**Kick-off: VTOL fixed-wing survey drone**

A group of regional mapping agencies and grid operators is tendering for a drone that takes off and lands vertically, flies its survey on a wing and needs no runway or catapult. They photograph power lines, rivers and flood land, often far from a road. We expect to build 100 a year. The tender asks for spares over ten years, ordered a few at a time, so avoid anything that only pays in large lots.

What it has to do:

- Wing span 3.6 m, the class that the crews are licensed for. Take-off mass 40 kg at most.
- Payload 8 kg. The agencies' camera frames have four M4 holes, 124 mm across the aircraft by 110 mm along it. Two lenses look straight down on the centreline, 10 mm behind and 110 mm ahead of the middle of that pattern. Each needs a clear view 60 mm wide.
- Five hours on the wing at 30 m/s with the full payload.
- Four minutes of hover in total per flight, at full mass.
- Gusts and turns up to 3 g. A level touchdown at 1 m/s must leave no damage.
- It travels in a van, taken apart by two people. No piece may be longer than 1.8 m.
- Light rain, and −10 to +40 °C.
- Crews must be able to cut the lift power from outside, with everything closed, without reaching into a propeller's circle.
- The whole fuel or energy store must come out for inspection without cutting a bonded joint.

Cost aim: €20,000 each, ready to fly without payload. The tender is scored on price first, so question every process that needs many hours of skilled handwork.

Processes and suppliers are open. Please come back with a layout, a mass budget and an honest list of what falls short.

# The design

**Five hours decides the energy**

At 40 kg the weight is 392 N. I assume a drag of one eighth of that, as stopped rotors and legs stay in the wind: 49 N × 30 m/s = 1.5 kW, or 2.3 kW at the shaft with a 65% propeller. Five hours take 11 kWh. At 200 Wh/kg that is 57 kg of battery, more than the whole aircraft. A small two-stroke burns about 0.6 kg/kWh, so 1.8 L/h and 9 L for the flight. I give it an 11 L tank and a bought 70 cc twin of 5 kW.

The budget for the aircraft without fuel and payload is then 40 − 8 − 11 × 0.74 = 23.9 kg.

**Lifting 40 kg without a runway**

Tilting rotors would serve both hover and cruise, but each tilt joint carries 98 N of thrust and a failure there loses the aircraft. A tail-sitter turns the camera bay on end and falls over in wind. I choose four fixed electric rotors on two booms and a petrol pusher behind the fuselage. The price is the drag of stopped propellers.

A 29 inch propeller has a disc of 0.427 m². Hover needs 98^1.5 / √(2 × 1.225 × 0.427) = 0.95 kW ideal, about 1.36 kW at 70%. Four rotors at 87% motor efficiency draw 6.2 kW, or 140 A at 44.4 V. Near 4,000 rpm that is 3.2 N m each, against 3.4 rated and 6.7 peak for a direct-drive 170 KV motor. Two 14 Ah packs in series last 14/140 h = 6 minutes, or 4.8 with a fifth held back.

The rotors stand 650 mm ahead of the leading edge and 912 behind it. Their middle is at −131 mm, where I want the centre of mass. In plan the pusher's tip clears the rear rotors' discs by about 70 mm.

**Yaw from flat rotors is weak**

With 50 N more on one diagonal and 50 N less on the other, reaction torque alone gives 4 × 50 × 0.033 = 6.6 N m. Leaning each rotor 7° toward the fuselage adds 0.781 × sin 7° of lever: 4 × 50 × (0.095 + 0.033) = 26 N m, for 0.7% of the lift. The wing's twist takes some back; I estimate that 21 N m remain, to be tested.

So the centre wing must be stiff in torsion. Formed plastic skins are too soft in shear. Moulded carbon would be best, but its lay-up hours work against €20,000. I use 0.8 mm birch plywood with its grain at 45°, bonded into a closed box over laser-cut ribs and spruce stringers.

**A wing and booms that fit the van**

The wing parts 670 mm from the middle. Each outer panel has a 29.9 × 27 mm carbon tube that slides 300 mm into a 34 × 30 sleeve, a 9.9 mm pin against twist, and two draw latches. With its tube it is 1.43 m long. At 3 g an outer panel lifts 345 N, centred 0.53 m out: 182 N m / 879 mm³ = 207 MPa in the tube. At the fuselage, ignoring skins and the relief from the booms' weight, the sleeve sees 427 N m / 1,520 mm³ = 281 MPa.

A one-piece boom would be 2.3 m long, so each divides under the wing. The rear half bolts up with one M6. The front half slides about 270 mm into a carbon socket, pegs into the leading edge and takes one M6 from below. Hover bends its tube with 98 N × 0.70 m = 68 N m, 78 MPa. The longest piece is the rear boom with its fin, 1.60 m.

**Control surfaces**

Ailerons, rudders and elevator are routed cedar on barbed hinge points. Each servo sits on a screwed hatch and drives a horn 1:1. With the full 550 Pa of cruise pressure on a surface, centred a third of its chord behind the hinge, the ailerons need 0.57 N m (0.7 rated, 2 stall) and the rudders 0.29 (0.3 rated, 0.9 stall). The elevator needs 0.79 against 0.7 rated and 2 stall, so it may hold full throw only briefly.

**A camera ahead of the balance point**

The payload sits 421 mm ahead of the centre of mass, so 8 kg shift it by 8 × 421/40 = 84 mm. Putting the camera on the balance point would push the tank away, and then balance would drift as fuel burns. I keep the tank near it: 8.1 kg × 72/40 = 15 mm from full to dry. The batteries do the trimming. They ride in the nose, or 481 mm further aft on a shelf over the avionics. Some lighter payloads need ballast as well.

Two glazed ports in the belly serve the lenses, and tee nuts in the floor take the frame. From 7.7 kg the payload balances only 15 mm further aft, where round 66 mm ports would cut 12 mm into the view. So both are 66 mm wide and 66 + 15 = 81 mm long, and the floor has no lightening hole close behind them. For that place the kit holds two aluminium strips, 12 × 6 mm: they are screwed flush to the tee nuts, and take the frame in M4 threads 15 mm behind them.

**Shells for 100 a year**

Injection tools of this size never pay at 100, and carbon shells cost hours. Fuselage and boom shells are vacuum-formed ASA, 1.3 and 0.9 mm, with 3° of draft and strips behind the seams. Frames, floor and ribs are laser-cut plywood. Fins, wing tips and curved blocks are printed in nylon powder, which needs no tool for a spare. Motor plates and the engine mount are aluminium.

**Landing**

Two bows of 6 mm 7075 carry the aircraft. Standing, each foot takes 98 N, 290 mm outside the bolts: 28.4 N m / 306 mm³ = 93 MPa between the bolt holes. A leg gives about 8.5 N/mm, so 5 J a leg at 1 m/s raises the load to about 4.1 times standing, 385 MPa against a yield near 480. Each bow bolts to a plate tenoned into two frames.

**Petrol beside 440 amperes**

A bonded bulkhead shuts the fuel bay off from packs and bus bars. The tank is rotomoulded HDPE with a clunk pick-up, an air-trap header tank and a float valve in the vent. Six M4 free the firewall with engine and header tank; with the wing off, straps, stopper and valve are undone through the saddle, and the tank slides out aft. A filling pump left running would spill petrol from the vent. So the kit's pump runs only while its switch is held, and a clear hose of 6 mm bore slips over the vent's end and leads back to the can; petrol in it shows that the tank is full.

The lift supply runs in 25 mm² along the left wall, plus and minus side by side, with an isolator and its 250 A fuse in the plus. From the bus bars 10 mm² pairs go through the wing and 6 mm² pairs to the controllers. The isolator's key is in the left wall, about 300 mm outside the nearest rotor's circle. The booms' connectors are keyed and mate blind.

**Order of building**

The plywood skeleton is built aside and bonded into the hull; bows, avionics, deck and saddle follow, then tank and firewall. The wing pegs on and takes two thumb screws. Rear booms and stabiliser go up as one on a trestle, then come front booms, outer wings, batteries and hatch. Propellers are last.

**Check against the brief**

- Span 3.6 m: met.
- Hole pattern and views: met, 124 × 110 mm, and 66 mm clear against 60 in both places of the frame.
- Payload 8 kg: view met with the frame 15 mm further aft. Balance there, 110 to 140 mm behind the leading edge, is calculated from estimated masses and has to be confirmed by weighing. The floor needs a load test. The frame's rear end then lies under the trim shelf, with 55 mm of height at the payload's socket; that has to be tried with the agencies' frames.
- 40 kg: met only by limiting fuel. Pieces and cables add up to an estimated 28.7 kg, not 23.9: packs 4.3, lift drives 4.1, engine with propeller and ignition 2.6, all else 17.7.
- Five hours with 8 kg: missed. That mass leaves 4.4 L, about 2.4 hours. The aircraft must lose at least 28.7 − (40 − 8 − 9 × 0.74) = 3.4 kg, and more if it burns over 1.8 L/h in flight, at a cost still to be worked out; or would 2.4 hours do? With 3 kg the tank can be full, and the 15 Ah avionics pack at 2.6 A becomes the limit at 5.8 hours; to be flown.
- Four minutes of hover: 4.8 calculated, to be tested, also at −10 °C, where the packs give less and may need preheating.
- 3 g: not shown yet. Spar stresses are calculated, but the tubes' strength, above all the cross-laid sleeve's, must come from their maker; joints and fuselage fixings to be load-tested.
- Touchdown at 1 m/s: not shown yet. The bows' 385 MPa is under yield, but the stress peaks at the bolt holes' edges, left out here, probably pass it: the bows must be wider there, or a drop test must show no lasting damage; frames, and a banked landing, to be tested.
- Pieces under 1.8 m: met, 1.60 m. Whether two people can take it apart has to be tried.
- Rain and temperature: hatch gasket, gutter and drains to be tested. ASA grows more than the carbon inside the booms and the plywood inside the hull, so those bonds need heat cycles.
- Lift cut-off from outside: not safe yet, and to be tested with the key moved. The key works with everything closed and lies outside the circles, but from the side a hand reaches it through a gap of about 280 mm between rotor and wing. The isolator must move to the nose's tip, where a hand from ahead stays over 250 mm clear of both circles; its room there, its seal against rain at 30 m/s and the mass of its longer leads have to be worked out.
- Tank out without cutting: no bonded joint is in the way, but the firewall's ring leaves the 196 mm tank only 2 mm of width. Its opening must grow by what moulding tolerance and swelling in petrol take.
- Spares in small lots: met for made parts, whose files and forming tools stay; bought parts are not yet secured.
- €20,000: not costed. Plywood skins, formed shells and laser-cut frames serve it.

A trade-off that I accept: ballast at some payloads.

Two fire risks must go. The four lift branches have no separate fuses: each side's plus needs one at the bus bars, within reach of the hatch, that carries 440/2 = 220 A for seconds and still opens before the 10 or 6 mm² leads overheat; a short-circuit test has to prove it. And the 10 mm² leads and the wing's connector lie over the tank inside the fuel bay, into which the throttle servo also reaches: leads and connector need a sealed duct, the servo a place outside the firewall.

The model that follows doesn't have these changes yet. The isolator's new place, the two side fuses, the duct, the servo's move and the firewall ring's wider opening hold up its release. Five-hour surveys with 8 kg also wait for the lighter aircraft.

design.py (build123d, millimetres) builds the pieces and their assembly, and ends with product, the parts list, where each made piece names the folder of its shop programs. Its other words: bodies: what moves as one, the first standing still; joins: how the copies of a body hold; joints: a tree, each at 0 in the pose drawn; loops: pins that close a linkage; cables: drawn only; order: each copy with the way it comes from, and how far; show: about six seconds of the product at work; carries: the load of its use; yearly: how many are made in a year; spec: the ratings, loads, sizes and flows of such a product; drives: what moves each axis; tools: tool points with their payload; balances: it walks, flies, swims or balances. Part 1 of 6:

FILE: design.py
"""VTOL fixed-wing survey drone: 3.6 m span, four electric lift rotors on twin booms, petrol pusher.

x runs to the right wing, y to the nose, z up; y = 0 is the wing's leading edge."""
import functools
import math
from bisect import bisect
from collections import namedtuple
from itertools import accumulate

from build123d import *


# ---------------------------------------------------------------- main sizes
SPAN = 3600
WING_Z = 470  # chord plane above the floor
POD_Z = 380  # the fuselage's widest line and parting
BOOM_X, BOOM_Z = 620, 426
STAB_Z = 820
FRONT_ROTOR_Y, REAR_ROTOR_Y = 650, -912
ROTOR_ANGLES = (5, -2, -4, 5)  # front left, front right, rear left, rear right, from the boom
ROTOR_CANT = 7  # the rotors lean toward the fuselage, so that their thrust yaws the aircraft the same way as their torque
ENGINE_Z = 390
PUSHER_ANGLE = 38

SEAM = 0.075  # half the bond line between two half shells
BOND = 0.08  # bond line round ribs, frames and blocks
JOINT_GAP = 0.5  # between parts that come apart in the field
CUTTER_R = 3  # inside corners of routed openings
NOSE_FLAT = 0.5  # what a round nose lacks of its tip
DRAFT_ANGLE = 3
DRAFT = math.tan(math.radians(DRAFT_ANGLE))

# ---------------------------------------------------------------- wing and tail
SKIN = 0.8  # birch aircraft plywood, sealed on both faces: it grows with heat as little as the ribs, and with its grain at 45 degrees it carries the twist between the booms
EDGE = 0.75  # half the trailing edge's thickness, where the skins are bonded together
WING_UPPER, WING_LOWER = (0.1, 0.32, 0.72), (0.04, 0.15, 0.28)  # height, crest, start of the straight flank, in chords
TAIL_SIDE = (0.068, 0.27, 0.36)
ROOT_CHORD, JOINT_X, TIP_X = 400, 670, 1700
TIP_ROWS = [(1700, -65, -362, 0), (1722, -68, -361, 0), (1745, -82, -360, 0), (1763, -112, -360, 1), (1777, -165, -359, 6), (1789, -250, -358, 15),
            (SPAN / 2, -346, -358, 28)]  # x, leading edge, trailing edge, rise
STAB_HALF, STAB_LEAD, STAB_CHORD = 420, -1343, 290
FIN_LEAN, ELBOW_R, FIN_LEAD, FIN_CHORD = 17, 90, -1333, 306
FIN_WALL, FIN_SPLIT, FIN_LIP = 1.3, 172, 10  # fin and elbow are printed in three parts
ELBOW_Z = STAB_Z - ELBOW_R * (1 - math.sin(math.radians(FIN_LEAN)))
FIN_SPAN = (ELBOW_Z - BOOM_Z) / math.cos(math.radians(FIN_LEAN))
ELBOW_X = BOOM_X - FIN_SPAN * math.sin(math.radians(FIN_LEAN)) - ELBOW_R * math.cos(math.radians(FIN_LEAN))

Panel = namedtuple("Panel", "x0 lead0 chord0 x1 lead1 chord1 upper lower")
CENTRE = Panel(JOINT_GAP / 2 - JOINT_X, 0, ROOT_CHORD, JOINT_X - JOINT_GAP / 2, 0, ROOT_CHORD, WING_UPPER, WING_LOWER)
OUTER = Panel(JOINT_X + JOINT_GAP / 2, 0, ROOT_CHORD, TIP_X, TIP_ROWS[0][1], TIP_ROWS[0][1] - TIP_ROWS[0][2], WING_UPPER, WING_LOWER)
STAB = Panel(JOINT_GAP - STAB_HALF, STAB_LEAD, STAB_CHORD, STAB_HALF - JOINT_GAP, STAB_LEAD, STAB_CHORD, TAIL_SIDE, TAIL_SIDE)
FIN = Panel(0, FIN_LEAD, FIN_CHORD, FIN_SPAN, STAB_LEAD, STAB_CHORD, TAIL_SIDE, TAIL_SIDE)

POD_NOTCH, BOOM_NOTCH = (115, -64), (25, -46)  # half width and depth of the notches in the leading edge
WING_SCREW, BOOM_BOLT_Y = (84, -362), -327
WING_SCREW_HEAD = 22
BUSH_D, BUSH_BORE, BUSH_FLANGE, BUSH_FLANGE_T, BUSH_CHAMFER = 10, 6.5, 13, 1.5, 0.3  # round the boom's bolt
LATCH_YS, STAB_LATCH_YS = (-70, -350), (-1395, -1524)
LATCH_OFF, LATCH_PITCH = 11.5, 8  # from the joint to the middle of the two screws; between them
BAIL_REACH, KEEPER_POST, LATCH_DRAW = 14.9, 8.2, 0.4  # from the screws' middle to the faces that bear on each other, and how far the shut bail is sprung
KEEPER_OFF = BAIL_REACH + KEEPER_POST + LATCH_DRAW - LATCH_OFF

RIB = 3  # plywood
TUBE, TUBE_BORE, SLEEVE, SLEEVE_BORE = 29.9, 27, 34, 30  # carbon spars, and the sleeve that they slide in
AFT_TUBE, AFT_BORE, PIN = 12, 10, 9.9  # spar and pin are bonded with the panels plugged together
TUBE_LEAD = 0.5  # chamfer on the tubes and rods that slide
SPAR_AT, AFT_AT = (-125, 11), (-280, 9)
JOINER_DEPTH, OUTER_SPAR_END, PIN_DEPTH = 300, 1500, 60
CABLE_SLOT, OUTER_SLOT = (-205, 8, 70, 16), (-205, 7, 70, 12)  # y, z, length, height
WEB = 6
ROOT_SLOT = (CABLE_SLOT[0], 6, 40, 12)
ROOT_RIB_XS = (POD_NOTCH[0] + WEB / 2, BOOM_X - BOOM_NOTCH[0] - WEB / 2, BOOM_X + BOOM_NOTCH[0] + WEB / 2)  # the fuselage and the booms hang on these
CENTRE_BAY = (ROOT_RIB_XS[1] - ROOT_RIB_XS[0] - WEB - 2 * RIB) / 3  # clear between the ribs
CENTRE_RIB_XS = (*(ROOT_RIB_XS[0] + (WEB - RIB) / 2 + k * (CENTRE_BAY + RIB) for k in (1, 2)), JOINT_X - RIB / 2)  # the latches draw the end ribs of a joint against each other
STRINGER, LIGHT_STRINGER = (3, 8), (3, 6)  # spruce; they keep the skins from buckling
NOSE_CAP, NOSE_STRIP = 4, 8  # from the leading edge to the back of the solid nose, and of the strip that both skins lap on
WEB_TAB = 16  # height of the front webs' tenons in the root ribs
BOOM_SOCKET_PLUG, BOOM_SOCKET_Z, PLUG_NOSE = (30, 11, 16), -5.5, (26, 7.6, 8)  # the front boom's blind-mating connector: each half, its middle, the part that enters
PEG_D, PEG_L, PEG_CHAMFER, PEG_OUT = 10, 55, 1, 12  # pegs at the leading edge, and how far they stand out of the wing
POD_PEG, BOOM_PEG_Z = (70, 10), 8
STAB_TUBE, STAB_BORE, STAB_ROD, STAB_ROD_L, STAB_ROD_IN = 10, 8, 7.9, 120, 34
STAB_SOCKET = 8.2  # printed, in the elbows
STAB_TUBE_YS = (-1420, -1538)
STAB_RIB_XS = (60, 240, STAB_HALF - RIB / 2)
STAB_CABLE = (-1470, 0, 50, 16)
COMPASS, COMPASS_Z = (20, 20, 6), -9  # on a shelf in the right elbow, far from packs, supply leads and motors
FIN_SPAR_Y, FIN_SPAR_FROM, FIN_SPAR_L = -1410, 24, 345

# ---------------------------------------------------------------- control surfaces and their linkages
Flap = namedtuple("Flap", "panel x0 y0 x1 y1 link hinges")  # ends of the hinge line; x of the horn; x of the hinges
AILERON = Flap(OUTER, 892, -320, TIP_X, -310, 1150, (940, 1190, 1420, 1655))
ELEVATOR = Flap(STAB, -STAB_HALF, -1561, STAB_HALF, -1561, 0, (-375, -210, -45, 45, 210, 375))
RUDDER = Flap(FIN, 50, -1563, FIN_SPAN - 1, -1561, 140, (75, 155, 310))
OUTER_RIB_XS = (JOINT_X + RIB / 2, 780, AILERON.x0 - RIB / 2, 1065, 1240, 1480, 1680)
Stringers = namedtuple("Stringers", "panel x0 x1 section upper lower")  # from x0 to x1, under each skin at so many chords
OUTER_STARTS, OUTER_ENDS = ([x + s * (RIB / 2 - 0.6) for x in OUTER_RIB_XS] for s in (-1, 1))
STRINGERS = {
    "Centre stringer": Stringers(CENTRE, CENTRE.x0, CENTRE.x1, STRINGER, [0.195 + 0.08 * k for k in range(8)], []),
    "Bay stringer": Stringers(CENTRE, ROOT_RIB_XS[0] + WEB / 2 + 0.05, ROOT_RIB_XS[1] - WEB / 2 - 0.05, LIGHT_STRINGER, [0.87], [0.23 + 0.14 * k for k in range(5)]),
    "Outer stringer": Stringers(OUTER, OUTER_STARTS[0], OUTER_ENDS[4], STRINGER, [0.22 + 0.09 * k for k in range(5)], []),  # further out the upper skin's curve keeps it stiff
    "Long stringer": Stringers(OUTER, OUTER_STARTS[0], OUTER_ENDS[6], LIGHT_STRINGER, [], [0.2, 0.37]),
    "Root stringer": Stringers(OUTER, OUTER_STARTS[0], OUTER_ENDS[3], LIGHT_STRINGER, [], [0.52, 0.66]),  # the servo's frame stiffens the bay between these and the next
    "Tip stringer": Stringers(OUTER, OUTER_STARTS[4], OUTER_ENDS[6], LIGHT_STRINGER, [], [0.52, 0.66]),
    "Stab stringer": Stringers(STAB, STAB_RIB_XS[0] - RIB / 2, STAB.x1, LIGHT_STRINGER, [0.36, 0.56], [0.36, 0.56])}
FLAP_UP, FLAP_DOWN, RUDDER_THROW, THROTTLE_THROW = 25, 35, 30, 75
FLAP_GAP = 1.5  # at each end
HINGE_DEPTH, HINGE_OFF, HINGE_LIP, BEVEL = 2.5, 1.5, 0.8, 40  # axis under the top face; axis to the spar and to the bevel; half the top gap; the open vee
SHANK_D, KNUCKLE = 3, (4.6, 2.7)  # barbed hinge points: their shanks; the knuckle's width and diameter
FIXED_SHANK, MOVING_SHANK = (16, 15), (20, 7)  # length from the axis, and how many degrees it dips
HINGE_BLOCK = (6, 17.5, -8, 1.4)  # half width, front, bottom and top, from the axis
ROD_L, ARM_R, ARM_T, HORN_RAKE = 64, 30, 3, 20  # a parallelogram, 1 : 1
HORN_SLOT = (-32, 24, 2)  # y, length, wood left over it
ELEVATOR_JOINER, JOINER_SPOTS = (3, 70), [(-26, -3.4), (-37, -2.6)]  # d and length; y and z of the two, which pin the horn between the halves
SERVO_L, SERVO_W, SERVO_EARS, SERVO_EAR_T, SERVO_HOLES = 40.4, 20, 54.5, 2.5, (49.5, 10)  # standard servo case
SERVO_UP, SERVO_DOWN, SERVO_LOW_DOWN, SERVO_AXIS = 10, 26.7, 15, 10.1
SERVO_ARM_Z = 13.4
SERVO_LIFT = SERVO_W / 2 + 0.5  # output above the hatch
LID, LID_T, LID_SINK, LID_SCREWS, LID_WINDOW, LID_FRAME = (58, 78), 1.5, 1.3, (44, 69), (51, 61), (66, 85, 6)
LID_EARS_X = 4.5  # the ears' underside, from the hatch's middle
ROD_END_H, ROD_END_B = 21, 6  # female rod end M3

# ---------------------------------------------------------------- fuselage
POD_WALL = 1.3
NOSE_Y, FIREWALL_Y = 892, -422
NOSE_PLAN, NOSE_SIDE = 330, 400
POD_PLAN = [(FIREWALL_Y, 119), (-200, 126), (0, 126), (200, 130), (NOSE_Y, 130)]  # y, half width
HULL_DEPTH = 150
HULL_ROWS = [(FIREWALL_Y, HULL_DEPTH, 7), (160, HULL_DEPTH, 7), (560, HULL_DEPTH, 4), (NOSE_Y, HULL_DEPTH, 2.2)]  # y, depth, fullness
TOP_ROWS = [(-70, 125, 14, 10), (-25, 125, 14, 10), (30, 125, 5, 6), (90, 126, 3, 2), (170, 126, 2.4, 0), (NOSE_Y, 126, 2.1, 0)]  # y, height, fullness, tuck
SADDLE_ROWS = [(FIREWALL_Y, 12, 1), (-200, 12, 7), (0, 12, 9)]  # y, fullness, tuck
TUCK_H = 70
DECK_END = POD_NOTCH[1] + 1
SEAM_Y, SEAM_R = 147, 170  # the hatch's rear seam, an arc in plan
CATCH_Y, CATCH_Z = 305, 12
FRAME, HEAVY_FRAME = 4, 9  # plywood; the heavy ones carry the landing bows
NOSE_FRAME_Y, BAY_FRAME_Y, MID_FRAME_Y, DECK_FRAME_Y, HATCH_ARCH_Y = 706, 500, 320, 137, 430
GEAR_BAY, GEAR_CORNER = 61, 34  # clear between the two frames of a bow; inside radius of the front pair
RING_Y = FIREWALL_Y + WEB  # the bonded ring that the firewall is screwed to; the tank slides out through it
GEAR_FRAME_Y, REAR_FRAME_Y = DECK_FRAME_Y - GEAR_BAY - HEAVY_FRAME, RING_Y + WEB + GEAR_BAY
FIREWALL_SCREWS, FIREWALL_PLAY, WASHER_M4_T = [(s * x, z) for x, z in ((86, -135), (107.5, 30), (80, 71)) for s in (-1, 1)], 0.3, 0.8
BULKHEAD_Y, HARNESS_Z, HARNESS_WINDOW = -21, 66, (66, 16)  # shuts the fuel bay off from all that switches
OPENING, PAD = (202, 186), (20, 100)  # in the frames; foam between them and the tank
SEAM_RAIL, SEAM_RAIL_LOW, SEAM_RAIL_END = (4, 12), 7, 200  # behind the seams of deck and saddle: width and height, how much of it lies in the hull, its front end
COAMING, COAMING_LOW, COAMING_IN, REBATE = (5, 12), 6, POD_WALL + 0.5, 1  # round the hatch: width and height, how much of it lies in the hull, how far under the outside; its lip's setback
GASKET, GUTTER, GUTTER_WALL, GUTTER_NOTCH = (5, 2), (10, 8), 1.3, 114  # foam tape on that lip and under the rear seam; how far the gutter there reaches under hatch and deck; its way over the deck frame
FLOOR_Z, FLOOR_HALF, SHELF = -128, 76, 3
KEELSON_X, FLOOR_WINDOW = 42, (78, 46)
PAYLOAD_Y, PAYLOAD_NUTS, BALLAST_PITCH = 290, (124, 110), 90
CAMERA_YS, CAMERA_PORT, PANE = (272.5, 392.5), (66, 81), (77, 92, 1.5)  # glazed ports in the belly, 15 longer than wide: the heaviest payloads sit so much further aft
BATTERY_Z, GNSS_Z = -105, -60
HATCH_PIN_Z = -14
TANK, TANK_R, TANK_WALL, TANK_Y = (196, 356, 183), 25, 2.2, -203  # 11 litres, and 0.5 of air over them
VALVE_AT, VALVE_D, VALVE_BARB, FULL_LEVEL = (-45, -100), 22, (22, 5), 13  # the float valve in the tank's top; its barb's reach and height; how far under the top it shuts
VENT_HOSE, VENT_BARB, RELIEF_MBAR = (6, 4), (5, 3.6), 25  # outside and bore of the vent's hose and barb, wider than the filling line; the valve's relief opens at this
FILLER_AT, FILLER_D, FILLER_BARB = (-78, -16), 10, (14, 10)  # y and z in the hull's right wall, 380 ahead of the cylinders; its barb's reach, and how far inside the wall
HEADER, HEADER_Z, HEADER_BARBS, HEADER_BARB_OUT = (72, 52, 32), -100, {"tank": -22, "engine": 0, "filler": 22}, 22  # on the firewall; the barbs' x, and how far from the wall
HEADER_EARS, HEADER_EAR = [(-42, -12), (11, 32)], (12, 2.5)  # x and z from its middle; width and thickness
STRAP_T, STRAP_BRIDGE = 1.2, 60
TANK_STRAP_YS, STRAP_W, TANK_GROOVE, BUNG_Y, BUNG_D = (-140, -260), 25, 3, -305, 30
BOW_T, BOW_TOP, BOW_FOOT, BOW_R, BOW_FOOT_R, BOW_ANGLE, BOW_HALF, BOW_TOE = 6, 62, 36, 120, 36, 76, 348, 20
FOOT_PAD, GEAR_PLATE, GEAR_PLATE_BACK = (18, 32, 3), (132, GEAR_BAY, 6), 18
GEAR_PAD, GEAR_TENON = (46, 24), (40, 28)  # middle and width of the pads under a plate, and of its tenons
BOW_YS = [y - GEAR_BAY + GEAR_PLATE_BACK for y in (DECK_FRAME_Y, REAR_FRAME_Y)]  # rear edges
BOW_BOLTS = [(x, y) for x in (-48, 48) for y in (10, 32)]
GEAR_PLATE_Z, BELLY_Z = POD_WALL + 0.25, POD_WALL + 0.15  # over the belly's outside: the gear's pads; panes and keelsons, which lie nearer the middle
TEE_BARRELS, INSERT_HOLES, LOCK_WASHER_T = {4: 5.5, 5: 6.5}, {4: 5.6, 6: 8}, 1.8
BOSS, BOSS_T, BOSS_BEVEL = 104, 12, 9
MOUNT, MOUNT_T, MOUNT_FACE, MOUNT_BOLTS, ENGINE_BOLTS, MOUNT_POCKET = 84, 22, 4, 66, 32, (78, 50, 6)
CYLINDER_YS, PUSHER_Y, PUSHER_HUB, PUSHER_PCD = (-53, -36), -141, 22, 29  # left and right cylinder, and the propeller's seat, from the mount
THROTTLE_AT = (14, -70)  # x, z from the crankshaft
GROMMET_D, GROMMET_LIP, VENT_GROOVE = 8, 1.5, 1.9
FIREWALL_HOLES = {"fuel": (0, -50, GROMMET_D), "starter plus": (48, -94, GROMMET_D), "starter minus": (48, -108, GROMMET_D), "ignition": (48, -122, GROMMET_D)}  # x, z, d
IGNITION, IGNITION_Z = (60, 36, 24), -125  # outside the firewall, under the engine
VENT_AT, PITOT_Y, LANE = (-106, VALVE_AT[1]), 620, (110, -30, 11)  # the lane: x, z and d of the frames' cable holes
DRAINS, DRAIN_D = [*((x, y - 10) for y in BOW_YS for x in (-70, 70)), *((0, y) for y in (-330, -40, 30, 200, 470, 512, 720))], 6  # x and y in the belly: no bay is without
AIR_HOLES, AIR_HOLE_D = [(-40, -75), (-390, -75)], 12  # of the fuel bay: y and z in each side
WALL_LEAD = (117, -31, 11)  # x, z and d of the cable holes in line with the units on the hull's walls
MAIN_LEAD = (95, -46, 9)  # x, z and d of the lift packs' 25 mm2 cables
ISOLATOR, ISOLATOR_Y, KEY_HOLE = (44, 56, 38), 185, 22  # in the left wall, worked from outside
SWITCH, SWITCH_Y, SWITCH_HOLE = (18, 30, 14), 262, 13
ISOLATOR_SCREWS, SWITCH_SCREWS = ([(0, s * pitch / 2, 0) for s in (-1, 1)] for pitch in (40, 22))  # M3, from outside
TRAY, TRAY_Y, TRAY_SCREWS = (144, 150), 60, (60, 168)
HOOK, HOOK_Y, HOOK_REACH = (50, 12, 3), -3, 7  # under the tray; the floor's edge that it grips, and how far
TRIM_Y, TRIM_Z, CROSS_BAR, SHELF_TAB, PACK_STOP = 124, -52, 18, 30, (110, 10)  # the packs' second place, over the avionics
BOARD, BOARD_AT, BOARD_HOLES, BOARD_T, BOARD_RISE = (60, 90), (36, 58), (52, 82), 1.6, 8
BOARD_PLUGS = {"battery": (12, 32), "autopilot": (-22, 8), "wing": (0, -38), "throttle": (-24, -22), "ignition": (24, -32), "starter": (24, -20), "payload": (24, -5)}
BUS_Z, BUS_BASE, BUS_WALL, BUS_COVER = -20, (100, 28, 12), (7, 28), (108, 44, 2)  # on the bulkhead; the wall between the poles carries the cover
BAR, BAR_X, BAR_TAPS, BAR_STUD, LUG_ROW, FIXING_ROW = (44, 24, 4), 26, (11, 23), 38, 4, -7  # places from the middle of the base
SENSE_TAP = (BAR_TAPS[0] + BAR_STUD) / 2  # for the power module's leads, between a bar's fixings
SENSE_FUSE, SENSE_FUSE_AT = (24, 8, 9), (-74, -45)  # on the bulkhead
PACK, PACK_Y = (76, 190, 62), 605  # 6 cells, 14 Ah
AVIONICS_PACK, STARTER_PACK = (72, 129, 24), (35, 105, 24)
PACK_STRAP_PITCH, CRADLE_END = 156, 80  # the lift packs' straps; the width of the cradle under them
SMALL_PACK_XS = [s * (PACK[0] + 0.5 - pack[0] / 2) for s, pack in ((-1, AVIONICS_PACK), (1, STARTER_PACK))]  # flush with the lift packs' outer sides
WING_PLUG, WING_FLANGE, WING_FLANGE_SCREWS = (64, 56, 22, 19), (74, 84, 2), (56, 73)  # x, y, above and below the wing's underside; the flange lies outside it
CONNECTOR_PLATE, CONNECTOR_RIB_X = 90, 44  # length of the plate behind that flange; the ribs that carry it
BOOM_PLUG, BOOM_MATE_Z, BOOM_NOSE = (30, 44, 22, 18), -7.5, (26, 38, 8)  # x, y, above and below the level at which the halves meet; that level, in the wing; the part that enters
BOOM_FLANGE, BOOM_FLANGE_PITCH, CONNECTOR_SEAT, CRADLE_WALL = (30, 70, 2), 58, 78, 2

# ---------------------------------------------------------------- booms
BOOM_WALL = 0.9
BOOM_HALF, BOOM_H, BOOM_N = 24, 26, 2.6
POD_R, POD_BLEND, POD_H = 41, 30, 28
BOOM_SPLIT, BOOM_END, CONE_END = BOOM_NOTCH[1] + 1, -1315, -1642
HUMP_ROWS = [(BOOM_SPLIT - 5, 76, 7), (-20, 76, 7), (90, 56, 4), (220, 32, 2.8), (320, BOOM_H, BOOM_N), (800, BOOM_H, BOOM_N)]  # y, height, fullness
CONE_ROWS = [(CONE_END, 18, 8), (-1570, 21, 17), (-1500, 23, 23), (-1430, BOOM_HALF, BOOM_H), (BOOM_END + 5, BOOM_HALF, BOOM_H)]  # y, half width, half height
SOCKET, SOCKET_FROM, SOCKET_TO = 33, -48, -430
PLUG_HEAD, PLUG_SPIGOT, PLUG_SEAT, PLUG_SEAT_D = 20, 25, 13.75, 10.5  # the seat is a spot face, so far from the axis
BOOM_LOCK_Y, SOCKET_HOLE = BOOM_BOLT_Y + PLUG_HEAD + JOINT_GAP, 10.2  # the front boom's own screw; its head and the bush key into the socket
BOOM_STRIP = (10, 1.2)  # height and thickness of the strips behind the seams
TAIL_SPAR_FROM, TAIL_SPAR_TO = BOOM_BOLT_Y - PLUG_HEAD / 2, -1425
FORMER_T, FORMER_HUB, FORMER_LOBE, CHANNEL_R, CHANNEL_D, CHANNEL_SWEEP = 8, 3.5, 23, 23, 9, 18
ESC, ESC_OFF, ESC_SCREWS, ESC_SLOT = (44, 100, 20), 150, 110, (30, 34, 250)  # the slot's x, y and distance from the rotor
PLATE_D, PLATE_T, PLATE_Z, COLLAR_Y, COLLAR_W, COLLAR_T, COLLAR_SCREW_X = 70, 3, 27, 26, 36, 8, 11
MOTOR_HOLES = [(22.5 * math.cos(math.radians(a)), 22.5 * math.sin(math.radians(a))) for a in (30, 150, 210, 330)]  # four M4 on 45
PLATE_SINK, WASHER_T = 6.9, 3
PHASE_XS = (22, 26, 30)
MOTOR_D, MOTOR_H, PROP_HUB, PROP_PCD = 88, 42, 10, 20
LEAD_Y, LEAD_PEG = 532, (11, 4)  # the service lead on the right boom; distance and diameter of the peg that keeps it from turning
LIFT_BLADE = [(6, 15, -15, 8, 0), (30, 16, -16, 8, 1), (55, 17, -20, 7, 9), (82, 20, -39, 7, 17), (115, 23, -52, 7, 18), (160, 24, -47, 6, 14), (220, 22, -35, 4, 10),
              (290, 18, -22, 3, 8), (345, 14, -14, 2, 6), (362, 9, -10, 2, 6), (368.5, 3, -4, 1, 6)]  # r, leading edge, trailing edge, thickness, angle: 29 x 9.5
PUSHER_BLADE = [(8, 15, -15, 15, 0), (30, 14, -15, 14, 12), (60, 16, -19, 12, 27), (110, 20, -26, 8, 19), (160, 20, -26, 6, 13), (220, 16, -20, 4, 10),
                (270, 10, -12, 3, 8), (292, 4, -6, 2, 7)]  # 23 x 9

BASE = (Align.CENTER, Align.CENTER, Align.MIN)
HANG = (Align.CENTER, Align.CENTER, Align.MAX)
SIDES = (-1, 1)


# ================================================================ curves, sections and places
def blend(rows, x):
    """The row at x, on smooth curves through the given rows that never overshoot them."""
    x = min(max(x, rows[0][0]), rows[-1][0])
    k = min(bisect([r[0] for r in rows], x), len(rows) - 1) - 1
    step = rows[k + 1][0] - rows[k][0]
    t = (x - rows[k][0]) / step

    def slope(j, i):
        near = [(rows[m + 1][i] - rows[m][i]) / (rows[m + 1][0] - rows[m][0]) for m in (max(j - 1, 0), min(j, len(rows) - 2))]
        return 2 * near[0] * near[1] / sum(near) if near[0] * near[1] > 0 else 0

    return [(1 + 2 * t) * (1 - t) ** 2 * rows[k][i] + t * (1 - t) ** 2 * step * slope(k, i) + t * t * (3 - 2 * t) * rows[k + 1][i] + t * t * (t - 1) * step * slope(k + 1, i)
            for i in range(1, len(rows[0]))]


def spaced(sizes, a, b, step):
    """Stations from a to b that lie a step apart along the outline which sizes(x) draws."""
    fine = [a + (b - a) * (1 - math.cos(math.pi * k / 500)) / 2 for k in range(501)]
    points = [(x, *sizes(x)[:2]) for x in fine]
    run = [0, *accumulate(map(math.dist, points, points[1:]))]
    count = 6 * round(run[-1] / step / 6) + 1  # such a number lofts without ripples
    spots = [(bisect(run, s := run[-1] * k / count) - 1, s) for k in range(1, count)]
    return [a, *(fine[i] + (fine[i + 1] - fine[i]) * (s - run[i]) / (run[i + 1] - run[i]) for i, s in spots), b]


def curve(points):
    return Edge.make_spline([Vector(p) for p in points], parameters=list(range(len(points))))


def closed(*runs):
    """A wire of curves through runs of points, with straight lines from each run to the next."""
    edges = []
    for run, following in zip(runs, runs[1:] + runs[:1]):
        edges += [curve(run)] if len(run) > 1 else []
        if math.dist(run[-1], following[0]) > 1e-6:
            edges.append(Edge.make_line(run[-1], following[0]))
    return Wire(edges)


def lofted(sections, turn=0, kind=Solid):
    """A loft along x, or with turn = 90 along y, built from the origin."""
    home = Rot(0, 0, turn) * Pos(-(sections[0] @ 0))
    return home.inverse() * kind.make_loft([home * section for section in sections])


def slab(x0, x1, y0, y1, z0, z1):
    return Solid.make_box(x1 - x0, y1 - y0, z1 - z0, Plane((x0, y0, z0)))


def rod(d, start, way, length):
    return Solid.make_cylinder(d / 2, length, Plane(start, z_dir=way))


def toward(origin, z, x=None):
    """The place at origin whose z axis points along z."""
    return Plane(Vector(origin), x_dir=x, z_dir=z).location


def point(place, *p):
    return (place * Pos(*p)).position


def way(place, *v):
    return point(place, *v) - place.position


def opposite(place, even="YZ"):
    """The same place on the aircraft's other side, for a piece that is symmetric (or mirrored) about its own plane 'even'."""
    plane = Plane(place)
    across = lambda v: Vector(-v.X, v.Y, v.Z)
    return toward(across(plane.origin), across(plane.z_dir) * (-1 if even == "XY" else 1), across(plane.x_dir) * (-1 if even == "YZ" else 1))


def both(place, even="YZ"):
    """Left, then right."""
    return sorted((place, opposite(place, even)), key=lambda p: p.position.X)


def mirrored(piece):
    with BuildPart() as other:
        add(piece)
        mirror(about=Plane.YZ, mode=Mode.REPLACE)
    return other.part


WING_AT, POD_AT, STAB_AT = Pos(0, 0, WING_Z), Pos(0, 0, POD_Z), Pos(0, 0, STAB_Z)
BOOMS = [Pos(s * BOOM_X, 0, BOOM_Z) for s in SIDES]
FIN_ON_BOOM = Rot(0, FIN_LEAN - 90, 0)  # the left fin: x up its span, z out of its outer face
BOOM_ON_FIN = FIN_ON_BOOM.inverse()
STAB_ON_FIN = BOOM_ON_FIN * Pos(BOOM_X, 0, STAB_Z - BOOM_Z)


# ---------------------------------------------------------------- aerofoils
def station(panel, x):
    t = (x - panel.x0) / (panel.x1 - panel.x0)
    return panel.lead0 + (panel.lead1 - panel.lead0) * t, panel.chord0 + (panel.chord1 - panel.chord0) * t


def ordinate(u, chord, side):
    """Height and slope of one side at u chords: a round nose, a parabola over the crest, a straight flank."""
    top, crest, straight = side[0] * chord, side[1], side[2]
    if u < crest:
        t = u / crest
        return (top + EDGE) * (1.5 * t ** 0.5 - 0.5 * t ** 1.5), (top + EDGE) * 0.75 * (1 - t) / max(t, 1e-18) ** 0.5 / crest / chord
    k = top / ((straight - crest) * (2 - straight - crest))
    if u < straight:
        return EDGE + top - k * (u - crest) ** 2, -2 * k * (u - crest) / chord
    return EDGE + 2 * k * (straight - crest) * (1 - u), -2 * k * (straight - crest) / chord


def flank(panel, x, up, inset=0.0, last=1.0, first=0.0):
    """Points of the upper (up = 1) or lower (-1) surface at x, from the nose aft, inset under the outside."""
    lead, chord = station(panel, x)
    points = []
    for u in ((first ** 0.5 + (last ** 0.5 - first ** 0.5) * k / 26) ** 2 for k in range(27)):
        z, slope = ordinate(u, chord, panel.upper if up > 0 else panel.lower)
        sink = inset / math.hypot(1, slope)
        points.append((x, lead - u * chord - sink * slope, up * (z - sink + SEAM)))
    return points


def height(panel, x, y, up, inset=0.0):
    lead, chord = station(panel, x)
    z, slope = ordinate((lead - y) / chord, chord, panel.upper if up > 0 else panel.lower)
    return up * (z - inset * math.hypot(1, slope) + SEAM)


def seat(panel, x, y, up=1, inset=0.0):
    """The place on a surface at x, y, with z square to it and upward."""
    at = lambda a, b: Vector(a, b, height(panel, a, b, up, inset))
    along, across = at(x + 1, y) - at(x - 1, y), at(x, y + 1) - at(x, y - 1)
    return toward(at(x, y), along.cross(across), along)


def profile(panel, x, inset=0.0, last=1.0, rise=0.0):
    """The whole section at x."""
    upper, lower = ([(a, b, c + rise) for a, b, c in flank(panel, x, up, inset, last)] for up in (1, -1))
    upper[0] = lower[0] = (x, upper[0][1], rise)
    return closed(upper[::-1], lower)


def swept(section, panel, x0, x1):
    """The solid through section(x) from x0 to x1."""
    if panel.chord0 == panel.chord1:
        return Solid.extrude(Face(section(x0)), (x1 - x0, 0, 0))
    count = max(round((x1 - x0) / 120), 1)
    return Solid.make_loft([section(x0 + (x1 - x0) * k / count) for k in range(count + 1)], ruled=count == 1)


def core(panel, x0, x1, inset=0.0, last=1.0):
    return swept(lambda x: profile(panel, x, inset, last), panel, x0, x1)


def skin(panel, up):
    """From the nose cap to the trailing edge."""
    def section(x):
        outer, inner = (flank(panel, x, up, inset, first=(NOSE_CAP + BOND) / station(panel, x)[1]) for inset in (0, SKIN))
        return closed(outer, inner[::-1])
    return swept(section, panel, panel.x0, panel.x1)


# ---------------------------------------------------------------- half shells along y: (half width, height, fullness, tuck) at each y
Half = namedtuple("Half", "sizes up wall back front nose points step")


def oval(t, power=2.0):
    return (1 - (1 - min(max(t, 0), 1)) ** power) ** (1 / power)


def pod_half(y):
    return blend(POD_PLAN, y)[0] * oval((NOSE_Y - y) / NOSE_PLAN)


def under_wing(y):
    """Height above the floor of what lies close under the centre wing."""
    return WING_Z - 1 + height(CENTRE, 0, min(y, DECK_END), -1)


def hull_sizes(y):
    depth, full = blend(HULL_ROWS, y)
    return pod_half(y), depth * oval((NOSE_Y - y) / NOSE_SIDE), full, 0


def top_sizes(y):
    high, full, tuck = blend(TOP_ROWS, y)
    return pod_half(y), high * oval((NOSE_Y - y) / NOSE_SIDE), full, tuck


def saddle_sizes(y):
    return pod_half(y), under_wing(y) - POD_Z, *blend(SADDLE_ROWS, y)


def boom_sizes(y, high=BOOM_H, full=BOOM_N):
    """A boom swells to a round pod under each motor."""
    off = y - FRONT_ROTOR_Y if y > 0 else -abs(y - REAR_ROTOR_Y)
    reach = math.sqrt((POD_R + POD_BLEND) ** 2 - (BOOM_HALF + POD_BLEND) ** 2)
    if off < -reach * POD_R / (POD_R + POD_BLEND):
        half = BOOM_HALF + POD_BLEND - math.sqrt(POD_BLEND ** 2 - max(off + reach, 0) ** 2)
    else:
        half = math.sqrt(max(POD_R ** 2 - off ** 2, 0))
    swell = blend([(-80, 0), (-70, 0), (-20, 1), (50, 1)], off)[0]
    return half, (high + (POD_H - BOOM_H) * swell) * oval(1 - off / POD_R, 4), full + (4.5 - BOOM_N) * swell * oval(1 - off / POD_R), 0


def hump_sizes(y):
    return boom_sizes(y, *blend(HUMP_ROWS, y))


def seat_sizes(y):
    """The rear boom's top follows the wing's underside, and sinks again behind it."""
    rows = [(-900, BOOM_H, BOOM_N), (-640, BOOM_H, BOOM_N), *((v, under_wing(v) - BOOM_Z, 4) for v in (-410, -370, -280, -190, -110)), (-70, BOOM_H, 4), (0, BOOM_H, 4)]
    return boom_sizes(y, *blend(rows, y))


def cone_sizes(y):
    return *blend(CONE_ROWS, y), BOOM_N, 0


HULL = Half(hull_sizes, -1, POD_WALL, FIREWALL_Y, NOSE_Y, True, 24, 10)
HATCH = Half(top_sizes, 1, POD_WALL, SEAM_Y - 10, NOSE_Y, True, 24, 14)
DECK = Half(top_sizes, 1, POD_WALL, DECK_END, SEAM_Y + 100, False, 40, 6)
SADDLE = Half(saddle_sizes, 1, POD_WALL, FIREWALL_Y, DECK_END - 0.3, False, 40, 6)
FRONT_TOP = Half(hump_sizes, 1, BOOM_WALL, BOOM_SPLIT, FRONT_ROTOR_Y + POD_R, True, 20, 6)
FRONT_KEEL = Half(boom_sizes, -1, BOOM_WALL, BOOM_SPLIT, FRONT_ROTOR_Y + POD_R, True, 12, 6)
REAR_TOP = Half(seat_sizes, 1, BOOM_WALL, BOOM_END, BOOM_SPLIT - JOINT_GAP, False, 12, 8)
REAR_KEEL = Half(boom_sizes, -1, BOOM_WALL, BOOM_END, BOOM_SPLIT - JOINT_GAP, False, 12, 8)
CONE_TOP = Half(cone_sizes, 1, FIN_WALL, CONE_END, BOOM_END - 0.3, False, 12, 25)
CONE_KEEL = CONE_TOP._replace(up=-1)


def inside(shell, y, inset):
    """The sizes of the section that lies inset under the outside, in the corners too."""
    half, high, full, tuck = shell.sizes(y)
    if not inset:
        return half, high, full, tuck
    near = [(shell.sizes(y + inset * math.sin(a)), inset * math.cos(a)) for a in (math.pi * k / 24 for k in range(-12, 13))]
    w, h = (min(s[i] - r for s, r in near) for i in (0, 1))
    span = lambda a, b: 2 / math.hypot(1 / (a - tuck), 1 / b)
    corner = (2 ** (-1 / full) * span(half, high) - min(half - w, high - h)) / span(w, h)
    fuller = min(max(-1 / math.log2(min(max(corner, 0.5), 0.99)), 2), 1.3 * full) - full
    return w, h, full + fuller * (min((shell.front - y) / 20, 1) ** 2 if shell.nose else 1), tuck


def arch(shell, y, inset=0.0, length=0.0):
    """Points of the half section at y, from the right rim over to the left; with a length, the section that fits all the way along it."""
    half, high, full, tuck = (pick(pair) for pick, pair in zip((min, min, min, max), zip(*(inside(shell, v, inset) for v in {y, y + length}))))
    points = []
    for a in (math.pi * k / shell.points for k in range(shell.points + 1)):
        r = (abs(math.cos(a)) ** full + abs(math.sin(a)) ** full) ** (-1 / full)
        z = high * r * math.sin(a)
        t = min(z / TUCK_H, 1)
        points.append(((half - tuck * t * t * (3 - 2 * t) - DRAFT * z) * r * math.cos(a), y, shell.up * (z + SEAM)))
    return points


def half_width(shell, y, z, inset=0.0):
    """How far the shell lies from the middle, z from its rim."""
    half, high, full, tuck = inside(shell, y, inset)
    t = min(z / TUCK_H, 1)
    return (half - tuck * t * t * (3 - 2 * t) - DRAFT * z) * oval(1 - z / high, full)


def on_wall(side, y, z, size=(2, 2)):
    """The place of a unit of that height and length inside the hull's wall: x points up, z inward."""
    def at(i, j):
        v, w = y + j * size[1] / 2, z + i * size[0] / 2
        return Vector(side * half_width(HULL, v, -w, POD_WALL + BOND), v, w)

    up = at(1, 0) - at(-1, 0)
    inward = up.cross(at(0, 1) - at(0, -1)).normalized() * side
    return toward(at(0, 0) + inward * max((at(i, j) - at(0, 0)).dot(inward) for i in (-1, 0, 1) for j in (-1, 0, 1)), inward, up)


def on_belly(x, y):
    """The place on the hull's underside: z points out."""
    def at(u, v):
        half, high, full, _ = hull_sizes(v)
        depth = high
        for _ in range(4):
            depth = high * oval(1 - abs(u) / (half - DRAFT * depth), full)
        return Vector(u, v, -depth)

    along = at(x + 1, y) - at(x - 1, y)
    return toward(at(x, y), (at(x, y + 1) - at(x, y - 1)).cross(along), along)


def stations(shell, inset):
    return spaced(lambda y: inside(shell, y, inset), shell.back, shell.front - (inset + NOSE_FLAT) * shell.nose, shell.step)


@functools.cache
def half_shell(shell):
    """The wall between the outer surface and the inner one, closed by its rim and its ends."""
    def sheet(inset):
        sections = [arch(shell, y, inset) for y in stations(shell, inset)]
        face = lofted([Wire(curve(points)) for points in sections], 90, Shell).face()
        back, *rims, front = sorted(face.edges(), key=lambda edge: (edge @ 0.5).Y)
        return face, (back, front), sorted(rims, key=lambda edge: -(edge @ 0.5).X), [(points[0], points[-1]) for points in (sections[0], sections[-1])]

    faces, ends, rims, corners = zip(sheet(0), sheet(shell.wall))
    steps = [[Edge.make_line(a, b) for a, b in zip(*pair)] for pair in zip(*corners)]  # across the wall, at the back and at the front
    wires = [[ends[0][0], ends[1][0], *steps[0]]]
    if shell.nose:
        chords = [Edge.make_line(*pair[1]) for pair in corners]
        wires += [[ends[0][1], chords[0]], [ends[1][1], chords[1]], [*rims[0], *rims[1], *chords, *steps[0]]]
    else:
        wires += [[ends[0][1], ends[1][1], *steps[1]], *([rims[0][k], rims[1][k], steps[0][k], steps[1][k]] for k in (0, 1))]
    return Solid(Shell([*faces, *(Face(Wire(edges)) for edges in wires)]))


def ring(top, bottom, y, inset, length=0.0):
    """The whole section of two half shells at y, laid flat as (x, z). With one of them None, it ends at the parting."""
    halves = [[(x, z) for x, _, z in arch(s, y, inset, length)][::s.up] for s in (top, bottom) if s]
    if len(halves) == 2:
        half = min(halves[0][0][0], halves[1][-1][0])
        halves[0][0] = halves[1][-1] = (half, 0)
        halves[0][-1] = halves[1][0] = (-half, 0)
    return Face(closed(*halves))


def lining(top, bottom, y0, y1):
    """The largest flat outline that fits inside the shells from y0 to y1."""
    return ring(top, bottom, y0, (top or bottom).wall + BOND, y1 - y0)


def across(y):
    """The place of a flat piece that stands across the aircraft, from y aft: its x stays x, its y points up."""
    return Pos(0, y, 0) * Rot(90, 0, 0)


def rib_at(x, thickness=RIB):
    """The place of a flat rib about x: its x points to the nose, its y up."""
    return toward((x - thickness / 2, 0, 0), (1, 0, 0), (0, 1, 0))


def filling(top, bottom, y0, y1):
    """The solid that fills the shells from y0 to y1, less the bond line."""
    ys = [y0 + (y1 - y0) * k / 4 for k in range(5)]
    return lofted([(across(y) * ring(top, bottom, y, top.wall + BOND + 0.02)).outer_wire() for y in ys], 90)


# ---------------------------------------------------------------- hinge lines and linkages
def hinge_at(flap, x):
    """The place on the hinge line at x: x along the line, y forward, z up."""
    a, b = (point(seat(flap.panel, u, v), 0, 0, -HINGE_DEPTH) for u, v in ((flap.x0, flap.y0), (flap.x1, flap.y1)))
    axis = (b - a).normalized()
    return toward(a + (b - a) * ((x - a.X) / (b.X - a.X)), Vector(0, 0, 1) - axis * axis.Z, axis)


@functools.cache
def flap_at(flap):
    """The neutral control surface's place: on the hinge line at the horn, z square to its top face."""
    hinge = hinge_at(flap, flap.link)
    normal = way(hinge.inverse() * seat(flap.panel, flap.link, hinge.position.Y - 20), 0, 0, 1)
    return hinge * Rot(math.degrees(math.atan2(-normal.Y, normal.Z)), 0, 0)


@functools.cache
def lid_at(flap):
    """The servo hatch's place on the lower surface: z points into the wing, and the servo's output lies a rod's length from the hinge."""
    hinge, shift, y = hinge_at(flap, flap.link), -SERVO_ARM_Z - ARM_T / 2 - LID_EARS_X, ROD_L + SERVO_AXIS
    for _ in range(8):
        x0, y0, _ = point(hinge, shift, y, 0)
        under = hinge.inverse() * seat(flap.panel, x0, y0, -1, LID_SINK)
        normal = way(under, 0, 0, 1)
        lid = Pos(shift, y, under.position.Z) * Rot(math.degrees(math.atan2(-normal.Y, normal.Z)), 0, 0)
        output = point(lid, 0, -SERVO_AXIS, SERVO_LIFT)
        y += ROD_L - math.hypot(output.Y, output.Z)
    return hinge * lid


SERVO_ON_LID = toward((LID_EARS_X, -SERVO_AXIS, SERVO_LIFT), (1, 0, 0), (0, -1, 0))
SERVO_EAR_HOLES = [(SERVO_AXIS - SERVO_L / 2 + i * SERVO_HOLES[0] / 2, j * SERVO_HOLES[1] / 2) for i in SIDES for j in SIDES]
LID_HOLES = [(i * LID_SCREWS[0] / 2, j * LID_SCREWS[1] / 2) for i in SIDES for j in SIDES]
HORN_PIN = (-ARM_R * math.sin(math.radians(HORN_RAKE)), -ARM_R * math.cos(math.radians(HORN_RAKE)))


def bay(flap, front, grow=0.0, past=0.0):
    """The room of a control surface, from 'front' ahead of the hinge line aft, and so far past its outer end."""
    x0, x1 = flap.x0 - flap.link - grow, flap.x1 - flap.link + grow + past
    return hinge_at(flap, flap.link) * slab(x0, x1, -150, front + grow, -60, 60)


def shank_way(shank, side):
    """The direction of a hinge point's fixed (side = 1) or moving (-1) shank."""
    return Vector(0, side * math.cos(math.radians(shank[1])), -math.sin(math.radians(shank[1])))


def shank_hole(shank, side):
    return rod(SHANK_D + 0.1, (0, 0, 0), shank_way(shank, side), shank[0] + 3)


def hinge_seats(flap):
    """The hinges' places on the neutral control surface, in its own coordinates."""
    return [Pos(point(flap_at(flap).inverse() * hinge_at(flap, x), 0, 0, 0).X, 0, 0) for x in flap.hinges]


def latch_seats(panel, x, ys):
    return [seat(panel, x, y) for y in ys]


def latch_holes(seats):
    return [place * Pos(s * LATCH_PITCH / 2, 0, 0) for place in seats for s in SIDES]


WING_LATCHES = latch_seats(CENTRE, JOINT_X - LATCH_OFF, LATCH_YS)
WING_KEEPERS = latch_seats(OUTER, JOINT_X + KEEPER_OFF, LATCH_YS)
STAB_LATCHES = latch_seats(STAB, STAB_HALF - LATCH_OFF, STAB_LATCH_YS)
STAB_KEEPERS = latch_seats(STAB, STAB_HALF + KEEPER_OFF, STAB_LATCH_YS)


# ================================================================ formed skins and shells
def pierce(places, d, reach=4):
    """Drilled holes, square to a thin wall."""
    return [place * Rot(0, 0, 30) * rod(d, (0, 0, -reach), (0, 0, 1), 2 * reach) for place in places]


def lid_window(flap):
    x, y, _ = point(lid_at(flap), 0, 0, -LID_SINK / 2)
    along = way(lid_at(flap), 1, 0, 0)
    return Pos(x, y) * Rot(0, 0, math.degrees(math.atan2(along.Y, along.X)))


def centre_cuts(up):
    """What is cut out of a centre wing skin, in plan."""
    with BuildSketch() as cuts:
        for x, (half, depth) in ((0, POD_NOTCH), (-BOOM_X, BOOM_NOTCH), (BOOM_X, BOOM_NOTCH)):
            with Locations((x, (depth + 10) / 2)):
                RectangleRounded(2 * half, 10 - depth, CUTTER_R)
        with Locations(*[Pos(s * WING_SCREW[0], WING_SCREW[1]) * Rot(0, 0, 30) for s in SIDES]):
            Circle(WING_SCREW_HEAD / 2 + 1.5 if up > 0 else 4)
        with Locations(*[Pos(s * BOOM_X, BOOM_BOLT_Y) * Rot(0, 0, 30) for s in SIDES]):
            Circle(7 if up > 0 else BUSH_D / 2 + 1)
        if up < 0:  # connectors
            for x, plug in ((0, WING_PLUG), (-BOOM_X, BOOM_FLANGE), (BOOM_X, BOOM_FLANGE)):
                with Locations((x, CABLE_SLOT[0])):
                    RectangleRounded(plug[0] + 1, plug[1] + 1, CUTTER_R)
    return cuts.sketch

def outer_cuts(up):
    """The trailing edge's trim line, with the aileron's bay, and the servo hatch below."""
    line = lambda x: point(hinge_at(AILERON, x), 0, HINGE_LIP if up > 0 else HINGE_OFF, HINGE_DEPTH if up > 0 else -15).Y
    trail = lambda x: station(OUTER, x)[0] - station(OUTER, x)[1]
    x0, x1, x2 = OUTER.x0 - 10, AILERON.x0, OUTER.x1 + 10
    with BuildSketch() as cuts:
        Polygon((x0, trail(x0)), (x0, -460), (x2, -460), (x2, line(x2)), (x1, line(x1)), (x1, trail(x1)), align=None)
        fillet(cuts.vertices().sort_by_distance((x1, line(x1)))[0], CUTTER_R)
        if up < 0:
            with Locations(lid_window(AILERON)):
                RectangleRounded(LID[0] + 1, LID[1] + 1, 5)
    return cuts.sketch


def stab_cuts():
    with BuildSketch() as cuts:  # servo hatch
        with Locations(lid_window(ELEVATOR)):
            RectangleRounded(LID[0] + 1, LID[1] + 1, 5)
    return cuts.sketch


def seam_cuts(hatch):
    """All that lies behind the hatch's rear seam, or ahead of the deck's."""
    with BuildSketch() as cuts:
        with Locations((0, SEAM_Y + SEAM_R)):
            if hatch:
                with Locations((0, -SEAM_R / 2 - 20)):
                    Rectangle(2 * SEAM_R + 40, SEAM_R + 40)
                Circle(SEAM_R - JOINT_GAP, mode=Mode.SUBTRACT)
            else:
                Circle(SEAM_R + JOINT_GAP / 2)
    return cuts.sketch


def saddle_cuts():
    with BuildSketch() as cuts:  # under the wing
        with Locations((0, CABLE_SLOT[0])):
            RectangleRounded(144, 250, 20)  # to reach the tank's straps, stopper and valve
        with Locations((0, -373)):
            RectangleRounded(124, 48, 12)  # to look at the hoses
        with Locations(*[(s * WING_SCREW[0], WING_SCREW[1]) for s in SIDES]):
            Circle(9)
    return cuts.sketch


def hull_cuts():
    with BuildSketch() as cuts:  # camera ports
        with Locations(*[(0, y) for y in CAMERA_YS]):
            SlotOverall(CAMERA_PORT[1], CAMERA_PORT[0], rotation=90)
    return cuts.sketch


def toward_wing(rotor_y, distance):
    return rotor_y - math.copysign(distance, rotor_y)


def boom_cuts(rotor_y, up):
    lean = 2 * PLATE_Z * math.sin(math.radians(ROTOR_CANT))  # a shell serves either boom
    with BuildSketch() as cuts:  # under the motor, the wing or the boom
        with Locations((0, rotor_y)):
            if up > 0:
                SlotCenterToCenter(lean, PLATE_D + 2)
            else:
                with Locations(*MOTOR_HOLES):
                    SlotCenterToCenter(lean, 9)
                with Locations((PHASE_XS[1], 0)):
                    SlotCenterToCenter(PHASE_XS[2] - PHASE_XS[0], 7)
        if up < 0:
            with Locations((0, toward_wing(rotor_y, ESC_SLOT[2]))):
                RectangleRounded(*ESC_SLOT[:2], 6)
            if rotor_y < 0:
                with Locations((0, BOOM_LOCK_Y)):
                    Circle(6)
        elif rotor_y < 0:
            with Locations((0, CABLE_SLOT[0])):
                RectangleRounded(BOOM_PLUG[0] + 3, BOOM_PLUG[1] + 5, CUTTER_R)
            with Locations((0, BOOM_BOLT_Y)):
                Circle(9)
    return cuts.sketch


def esc_screw_ys(rotor_y):
    return [toward_wing(rotor_y, ESC_OFF) + s * ESC_SCREWS / 2 for s in SIDES]


CENTRE_HOLES = [p for hole in latch_holes(WING_LATCHES) for p in both(hole)]
STAB_HOLES = [p for hole in latch_holes(STAB_LATCHES) for p in both(hole)]
CONNECTOR_AT = seat(CENTRE, 0, CABLE_SLOT[0], -1, -0.02)
WING_FLANGE_HOLES = [(i * WING_FLANGE_SCREWS[0] / 2, j * WING_FLANGE_SCREWS[1] / 2) for i in SIDES for j in SIDES]
BOOM_FLANGE_HOLES = [(0, s * BOOM_FLANGE_PITCH / 2) for s in SIDES]
CATCHES = both(toward((top_sizes(CATCH_Y)[0] - 0.4, CATCH_Y, CATCH_Z), (1, 0, 0), (0, 1, 0)))
GEAR_HOLES = [toward((x, y0 + y, -HULL_DEPTH), (0, 0, -1)) for y0 in BOW_YS for x, y in BOW_BOLTS]
PITOT_HOLE = toward((0, PITOT_Y, -hull_sizes(PITOT_Y)[1]), (0, 0, -1))
VENT_HOLE = on_belly(*VENT_AT)
ISOLATOR_AT, SWITCH_AT = on_wall(-1, ISOLATOR_Y, MAIN_LEAD[1], ISOLATOR), on_wall(-1, SWITCH_Y, WALL_LEAD[1], SWITCH)
FILLER_ON_WALL = on_wall(1, *FILLER_AT, (14, 14))
OUTSIDE = Pos(0, 0, -POD_WALL - BOND) * Rot(180, 0, 0)


def outside_wall(place):
    """Where the z axis of a place on the left wall comes out of the hull."""
    p = place.position
    return place * Pos(0, 0, (on_wall(-1, p.Y, p.Z).position - p).dot(way(place, 0, 0, 1)) - 0.04) * OUTSIDE


SWITCH_SEATS = [outside_wall(unit * Pos(at)) for unit, screws in ((ISOLATOR_AT, ISOLATOR_SCREWS), (SWITCH_AT, SWITCH_SCREWS)) for at in screws]
HULL_HOLES = [(GEAR_HOLES, 5.5), (SWITCH_SEATS, 3.4), ([PITOT_HOLE], 6.1), ([VENT_HOLE], GROMMET_D), ([on_belly(*at) for at in DRAINS], DRAIN_D),
              ([on_wall(s, *at) * OUTSIDE for s in SIDES for at in AIR_HOLES], AIR_HOLE_D), ([ISOLATOR_AT * OUTSIDE], KEY_HOLE), ([SWITCH_AT * OUTSIDE], SWITCH_HOLE),
              ([FILLER_ON_WALL * OUTSIDE], FILLER_D + 0.2)]
LEAD_HOLE = toward((-17.5, LEAD_Y, 19.5), (-1, 0, 1), (0, 1, 0))
LEAD_HOLES = [([LEAD_HOLE], 8), ([LEAD_HOLE * Pos(-LEAD_PEG[0], 0, 0)], LEAD_PEG[1])]


def esc_holes(rotor_y):
    return [toward((0, y, -BOOM_H), (0, 0, -1)) for y in esc_screw_ys(rotor_y)]


def trimmed(blank, cuts=None, holes=()):
    """A formed sheet with its openings and holes."""
    with BuildPart() as part:
        add(blank, clean=False)
        if cuts:
            extrude(cuts, amount=200, both=True, clean=False, mode=Mode.SUBTRACT)
        if holes:
            add(holes, clean=False, mode=Mode.SUBTRACT)
    return part.part


def make_centre_skin_upper():
    return trimmed(skin(CENTRE, 1), centre_cuts(1), pierce(CENTRE_HOLES, 2.5))


def make_centre_skin_lower():
    return trimmed(skin(CENTRE, -1), centre_cuts(-1), pierce([CONNECTOR_AT * Pos(at) for at in WING_FLANGE_HOLES], 3.2))


@functools.cache
def make_right_skin_upper():
    return trimmed(skin(OUTER, 1), outer_cuts(1), pierce(latch_holes(WING_KEEPERS), 2.5))


@functools.cache
def make_right_skin_lower():
    return trimmed(skin(OUTER, -1), outer_cuts(-1))


def make_left_skin_upper():
    return mirrored(make_right_skin_upper())


def make_left_skin_lower():
    return mirrored(make_right_skin_lower())


def make_stab_skin_upper():
    return trimmed(skin(STAB, 1), holes=[bay(ELEVATOR, HINGE_LIP + 0.1), *pierce(STAB_HOLES, 2.5)])


def make_stab_skin_lower():
    return trimmed(skin(STAB, -1), stab_cuts(), [bay(ELEVATOR, HINGE_OFF)])


def make_hull():
    return trimmed(half_shell(HULL), hull_cuts(), [hole for places, d in HULL_HOLES for hole in pierce(places, d)])


def make_hatch():
    return trimmed(half_shell(HATCH), seam_cuts(True), pierce(CATCHES, 4.5))


def make_deck():
    return trimmed(half_shell(DECK), seam_cuts(False))


def make_saddle():
    return trimmed(half_shell(SADDLE), saddle_cuts())


def make_left_boom_top():
    return trimmed(half_shell(FRONT_TOP), boom_cuts(FRONT_ROTOR_Y, 1))


def make_right_boom_top():
    return trimmed(half_shell(FRONT_TOP), boom_cuts(FRONT_ROTOR_Y, 1), [hole for places, d in LEAD_HOLES for hole in pierce(places, d)])


def make_front_boom_keel():
    return trimmed(half_shell(FRONT_KEEL), boom_cuts(FRONT_ROTOR_Y, -1), pierce(esc_holes(FRONT_ROTOR_Y), 3.2))


def make_rear_boom_top():
    return trimmed(half_shell(REAR_TOP), boom_cuts(REAR_ROTOR_Y, 1))


def make_rear_boom_keel():
    return trimmed(half_shell(REAR_KEEL), boom_cuts(REAR_ROTOR_Y, -1), pierce(esc_holes(REAR_ROTOR_Y), 3.2))


# ================================================================ printed wing tips and fins
def tip_section(x, inset=0.0):
    lead, trail, _ = blend(TIP_ROWS, x + inset)
    panel = Panel(0, lead, lead - trail, 1, lead, lead - trail, WING_UPPER, WING_LOWER)
    return profile(panel, x, inset, 0.9 if inset else 1, blend(TIP_ROWS, x)[2])


@functools.cache
def make_right_tip():
    root, wall, lip = TIP_X + 0.15, 1.1, 12
    outline = lambda x: blend(TIP_ROWS, x)[::2]
    with BuildPart() as tip:
        add(lofted([tip_section(x) for x in spaced(outline, root, SPAN / 2, 7)]), clean=False)
        add(lofted([tip_section(x, wall) for x in spaced(outline, root + 1.5, 1786, 7)]), clean=False, mode=Mode.SUBTRACT)
        extrude(Face(profile(OUTER, root + 0.7, SKIN + BOND, 0.76)), lip + 0.7, dir=(-1, 0, 0), clean=False)  # the lip that is bonded into the skins
        extrude(Face(profile(OUTER, root + 3, SKIN + BOND + 1.5, 0.72)), lip + 4, dir=(-1, 0, 0), clean=False, mode=Mode.SUBTRACT)
        add(slab(root - 2 * lip, root, OUTER.lead1 - NOSE_CAP - 0.1, 0, -30, 30), clean=False, mode=Mode.SUBTRACT)  # clears the nose cap
    return tip.part


def make_left_tip():
    return mirrored(make_right_tip())


def cone(inset, y0, y1):
    """The boom's tail end, under the fin."""
    return lofted([(across(y) * ring(CONE_TOP, CONE_KEEL, y, inset)).outer_wire() for y in spaced(cone_sizes, y0, y1, CONE_TOP.step)], 90)


def channels(y0, y1):
    """Cable ways between a boom's spar and its shell."""
    with BuildPart() as ways:
        with BuildSketch(Plane.XZ.offset(-y1)):
            SlotArc(Edge.make_circle(CHANNEL_R, start_angle=45, end_angle=45 + CHANNEL_SWEEP), CHANNEL_D)
            with Locations(Vector(CHANNEL_R, 0).rotate(Axis.Z, -45)):
                Circle(CHANNEL_D / 2)
            mirror(about=Plane.YZ)
        extrude(amount=y1 - y0, dir=(0, -1, 0))
    return ways.solids()


def lid_seat_cuts(flap):
    """The hatch's recess, the servo's window and four pilot holes."""
    with BuildPart() as cuts:
        with BuildSketch():
            RectangleRounded(LID[0] + 0.6, LID[1] + 0.6, 5)
        extrude(amount=-5)
        with BuildSketch():
            RectangleRounded(*LID_WINDOW, 1)
        extrude(amount=LID_FRAME[2] + 1)
        with Locations(*LID_HOLES):
            Cylinder(0.85, LID_FRAME[2] + 1, align=BASE)
    return lid_at(flap) * cuts.part


def lid_frame_block(flap):
    return lid_at(flap) * slab(-LID_FRAME[0] / 2, LID_FRAME[0] / 2, -LID_FRAME[1] / 2, LID_FRAME[1] / 2, -4, LID_FRAME[2])


def fin_spar(x0, x1):
    """The sleeve for the fin's spar, and its web."""
    return [rod(AFT_TUBE + 3.4, (x0, FIN_SPAR_Y, 0), (1, 0, 0), x1 - x0), slab(max(x0, 45), x1, FIN_SPAR_Y - 0.5, FIN_SPAR_Y + 0.5, -30, 30)]


def fin_spar_bore():
    return rod(AFT_TUBE + 0.2, (FIN_SPAR_FROM, FIN_SPAR_Y, 0), (1, 0, 0), FIN_SPAR_L + 2)
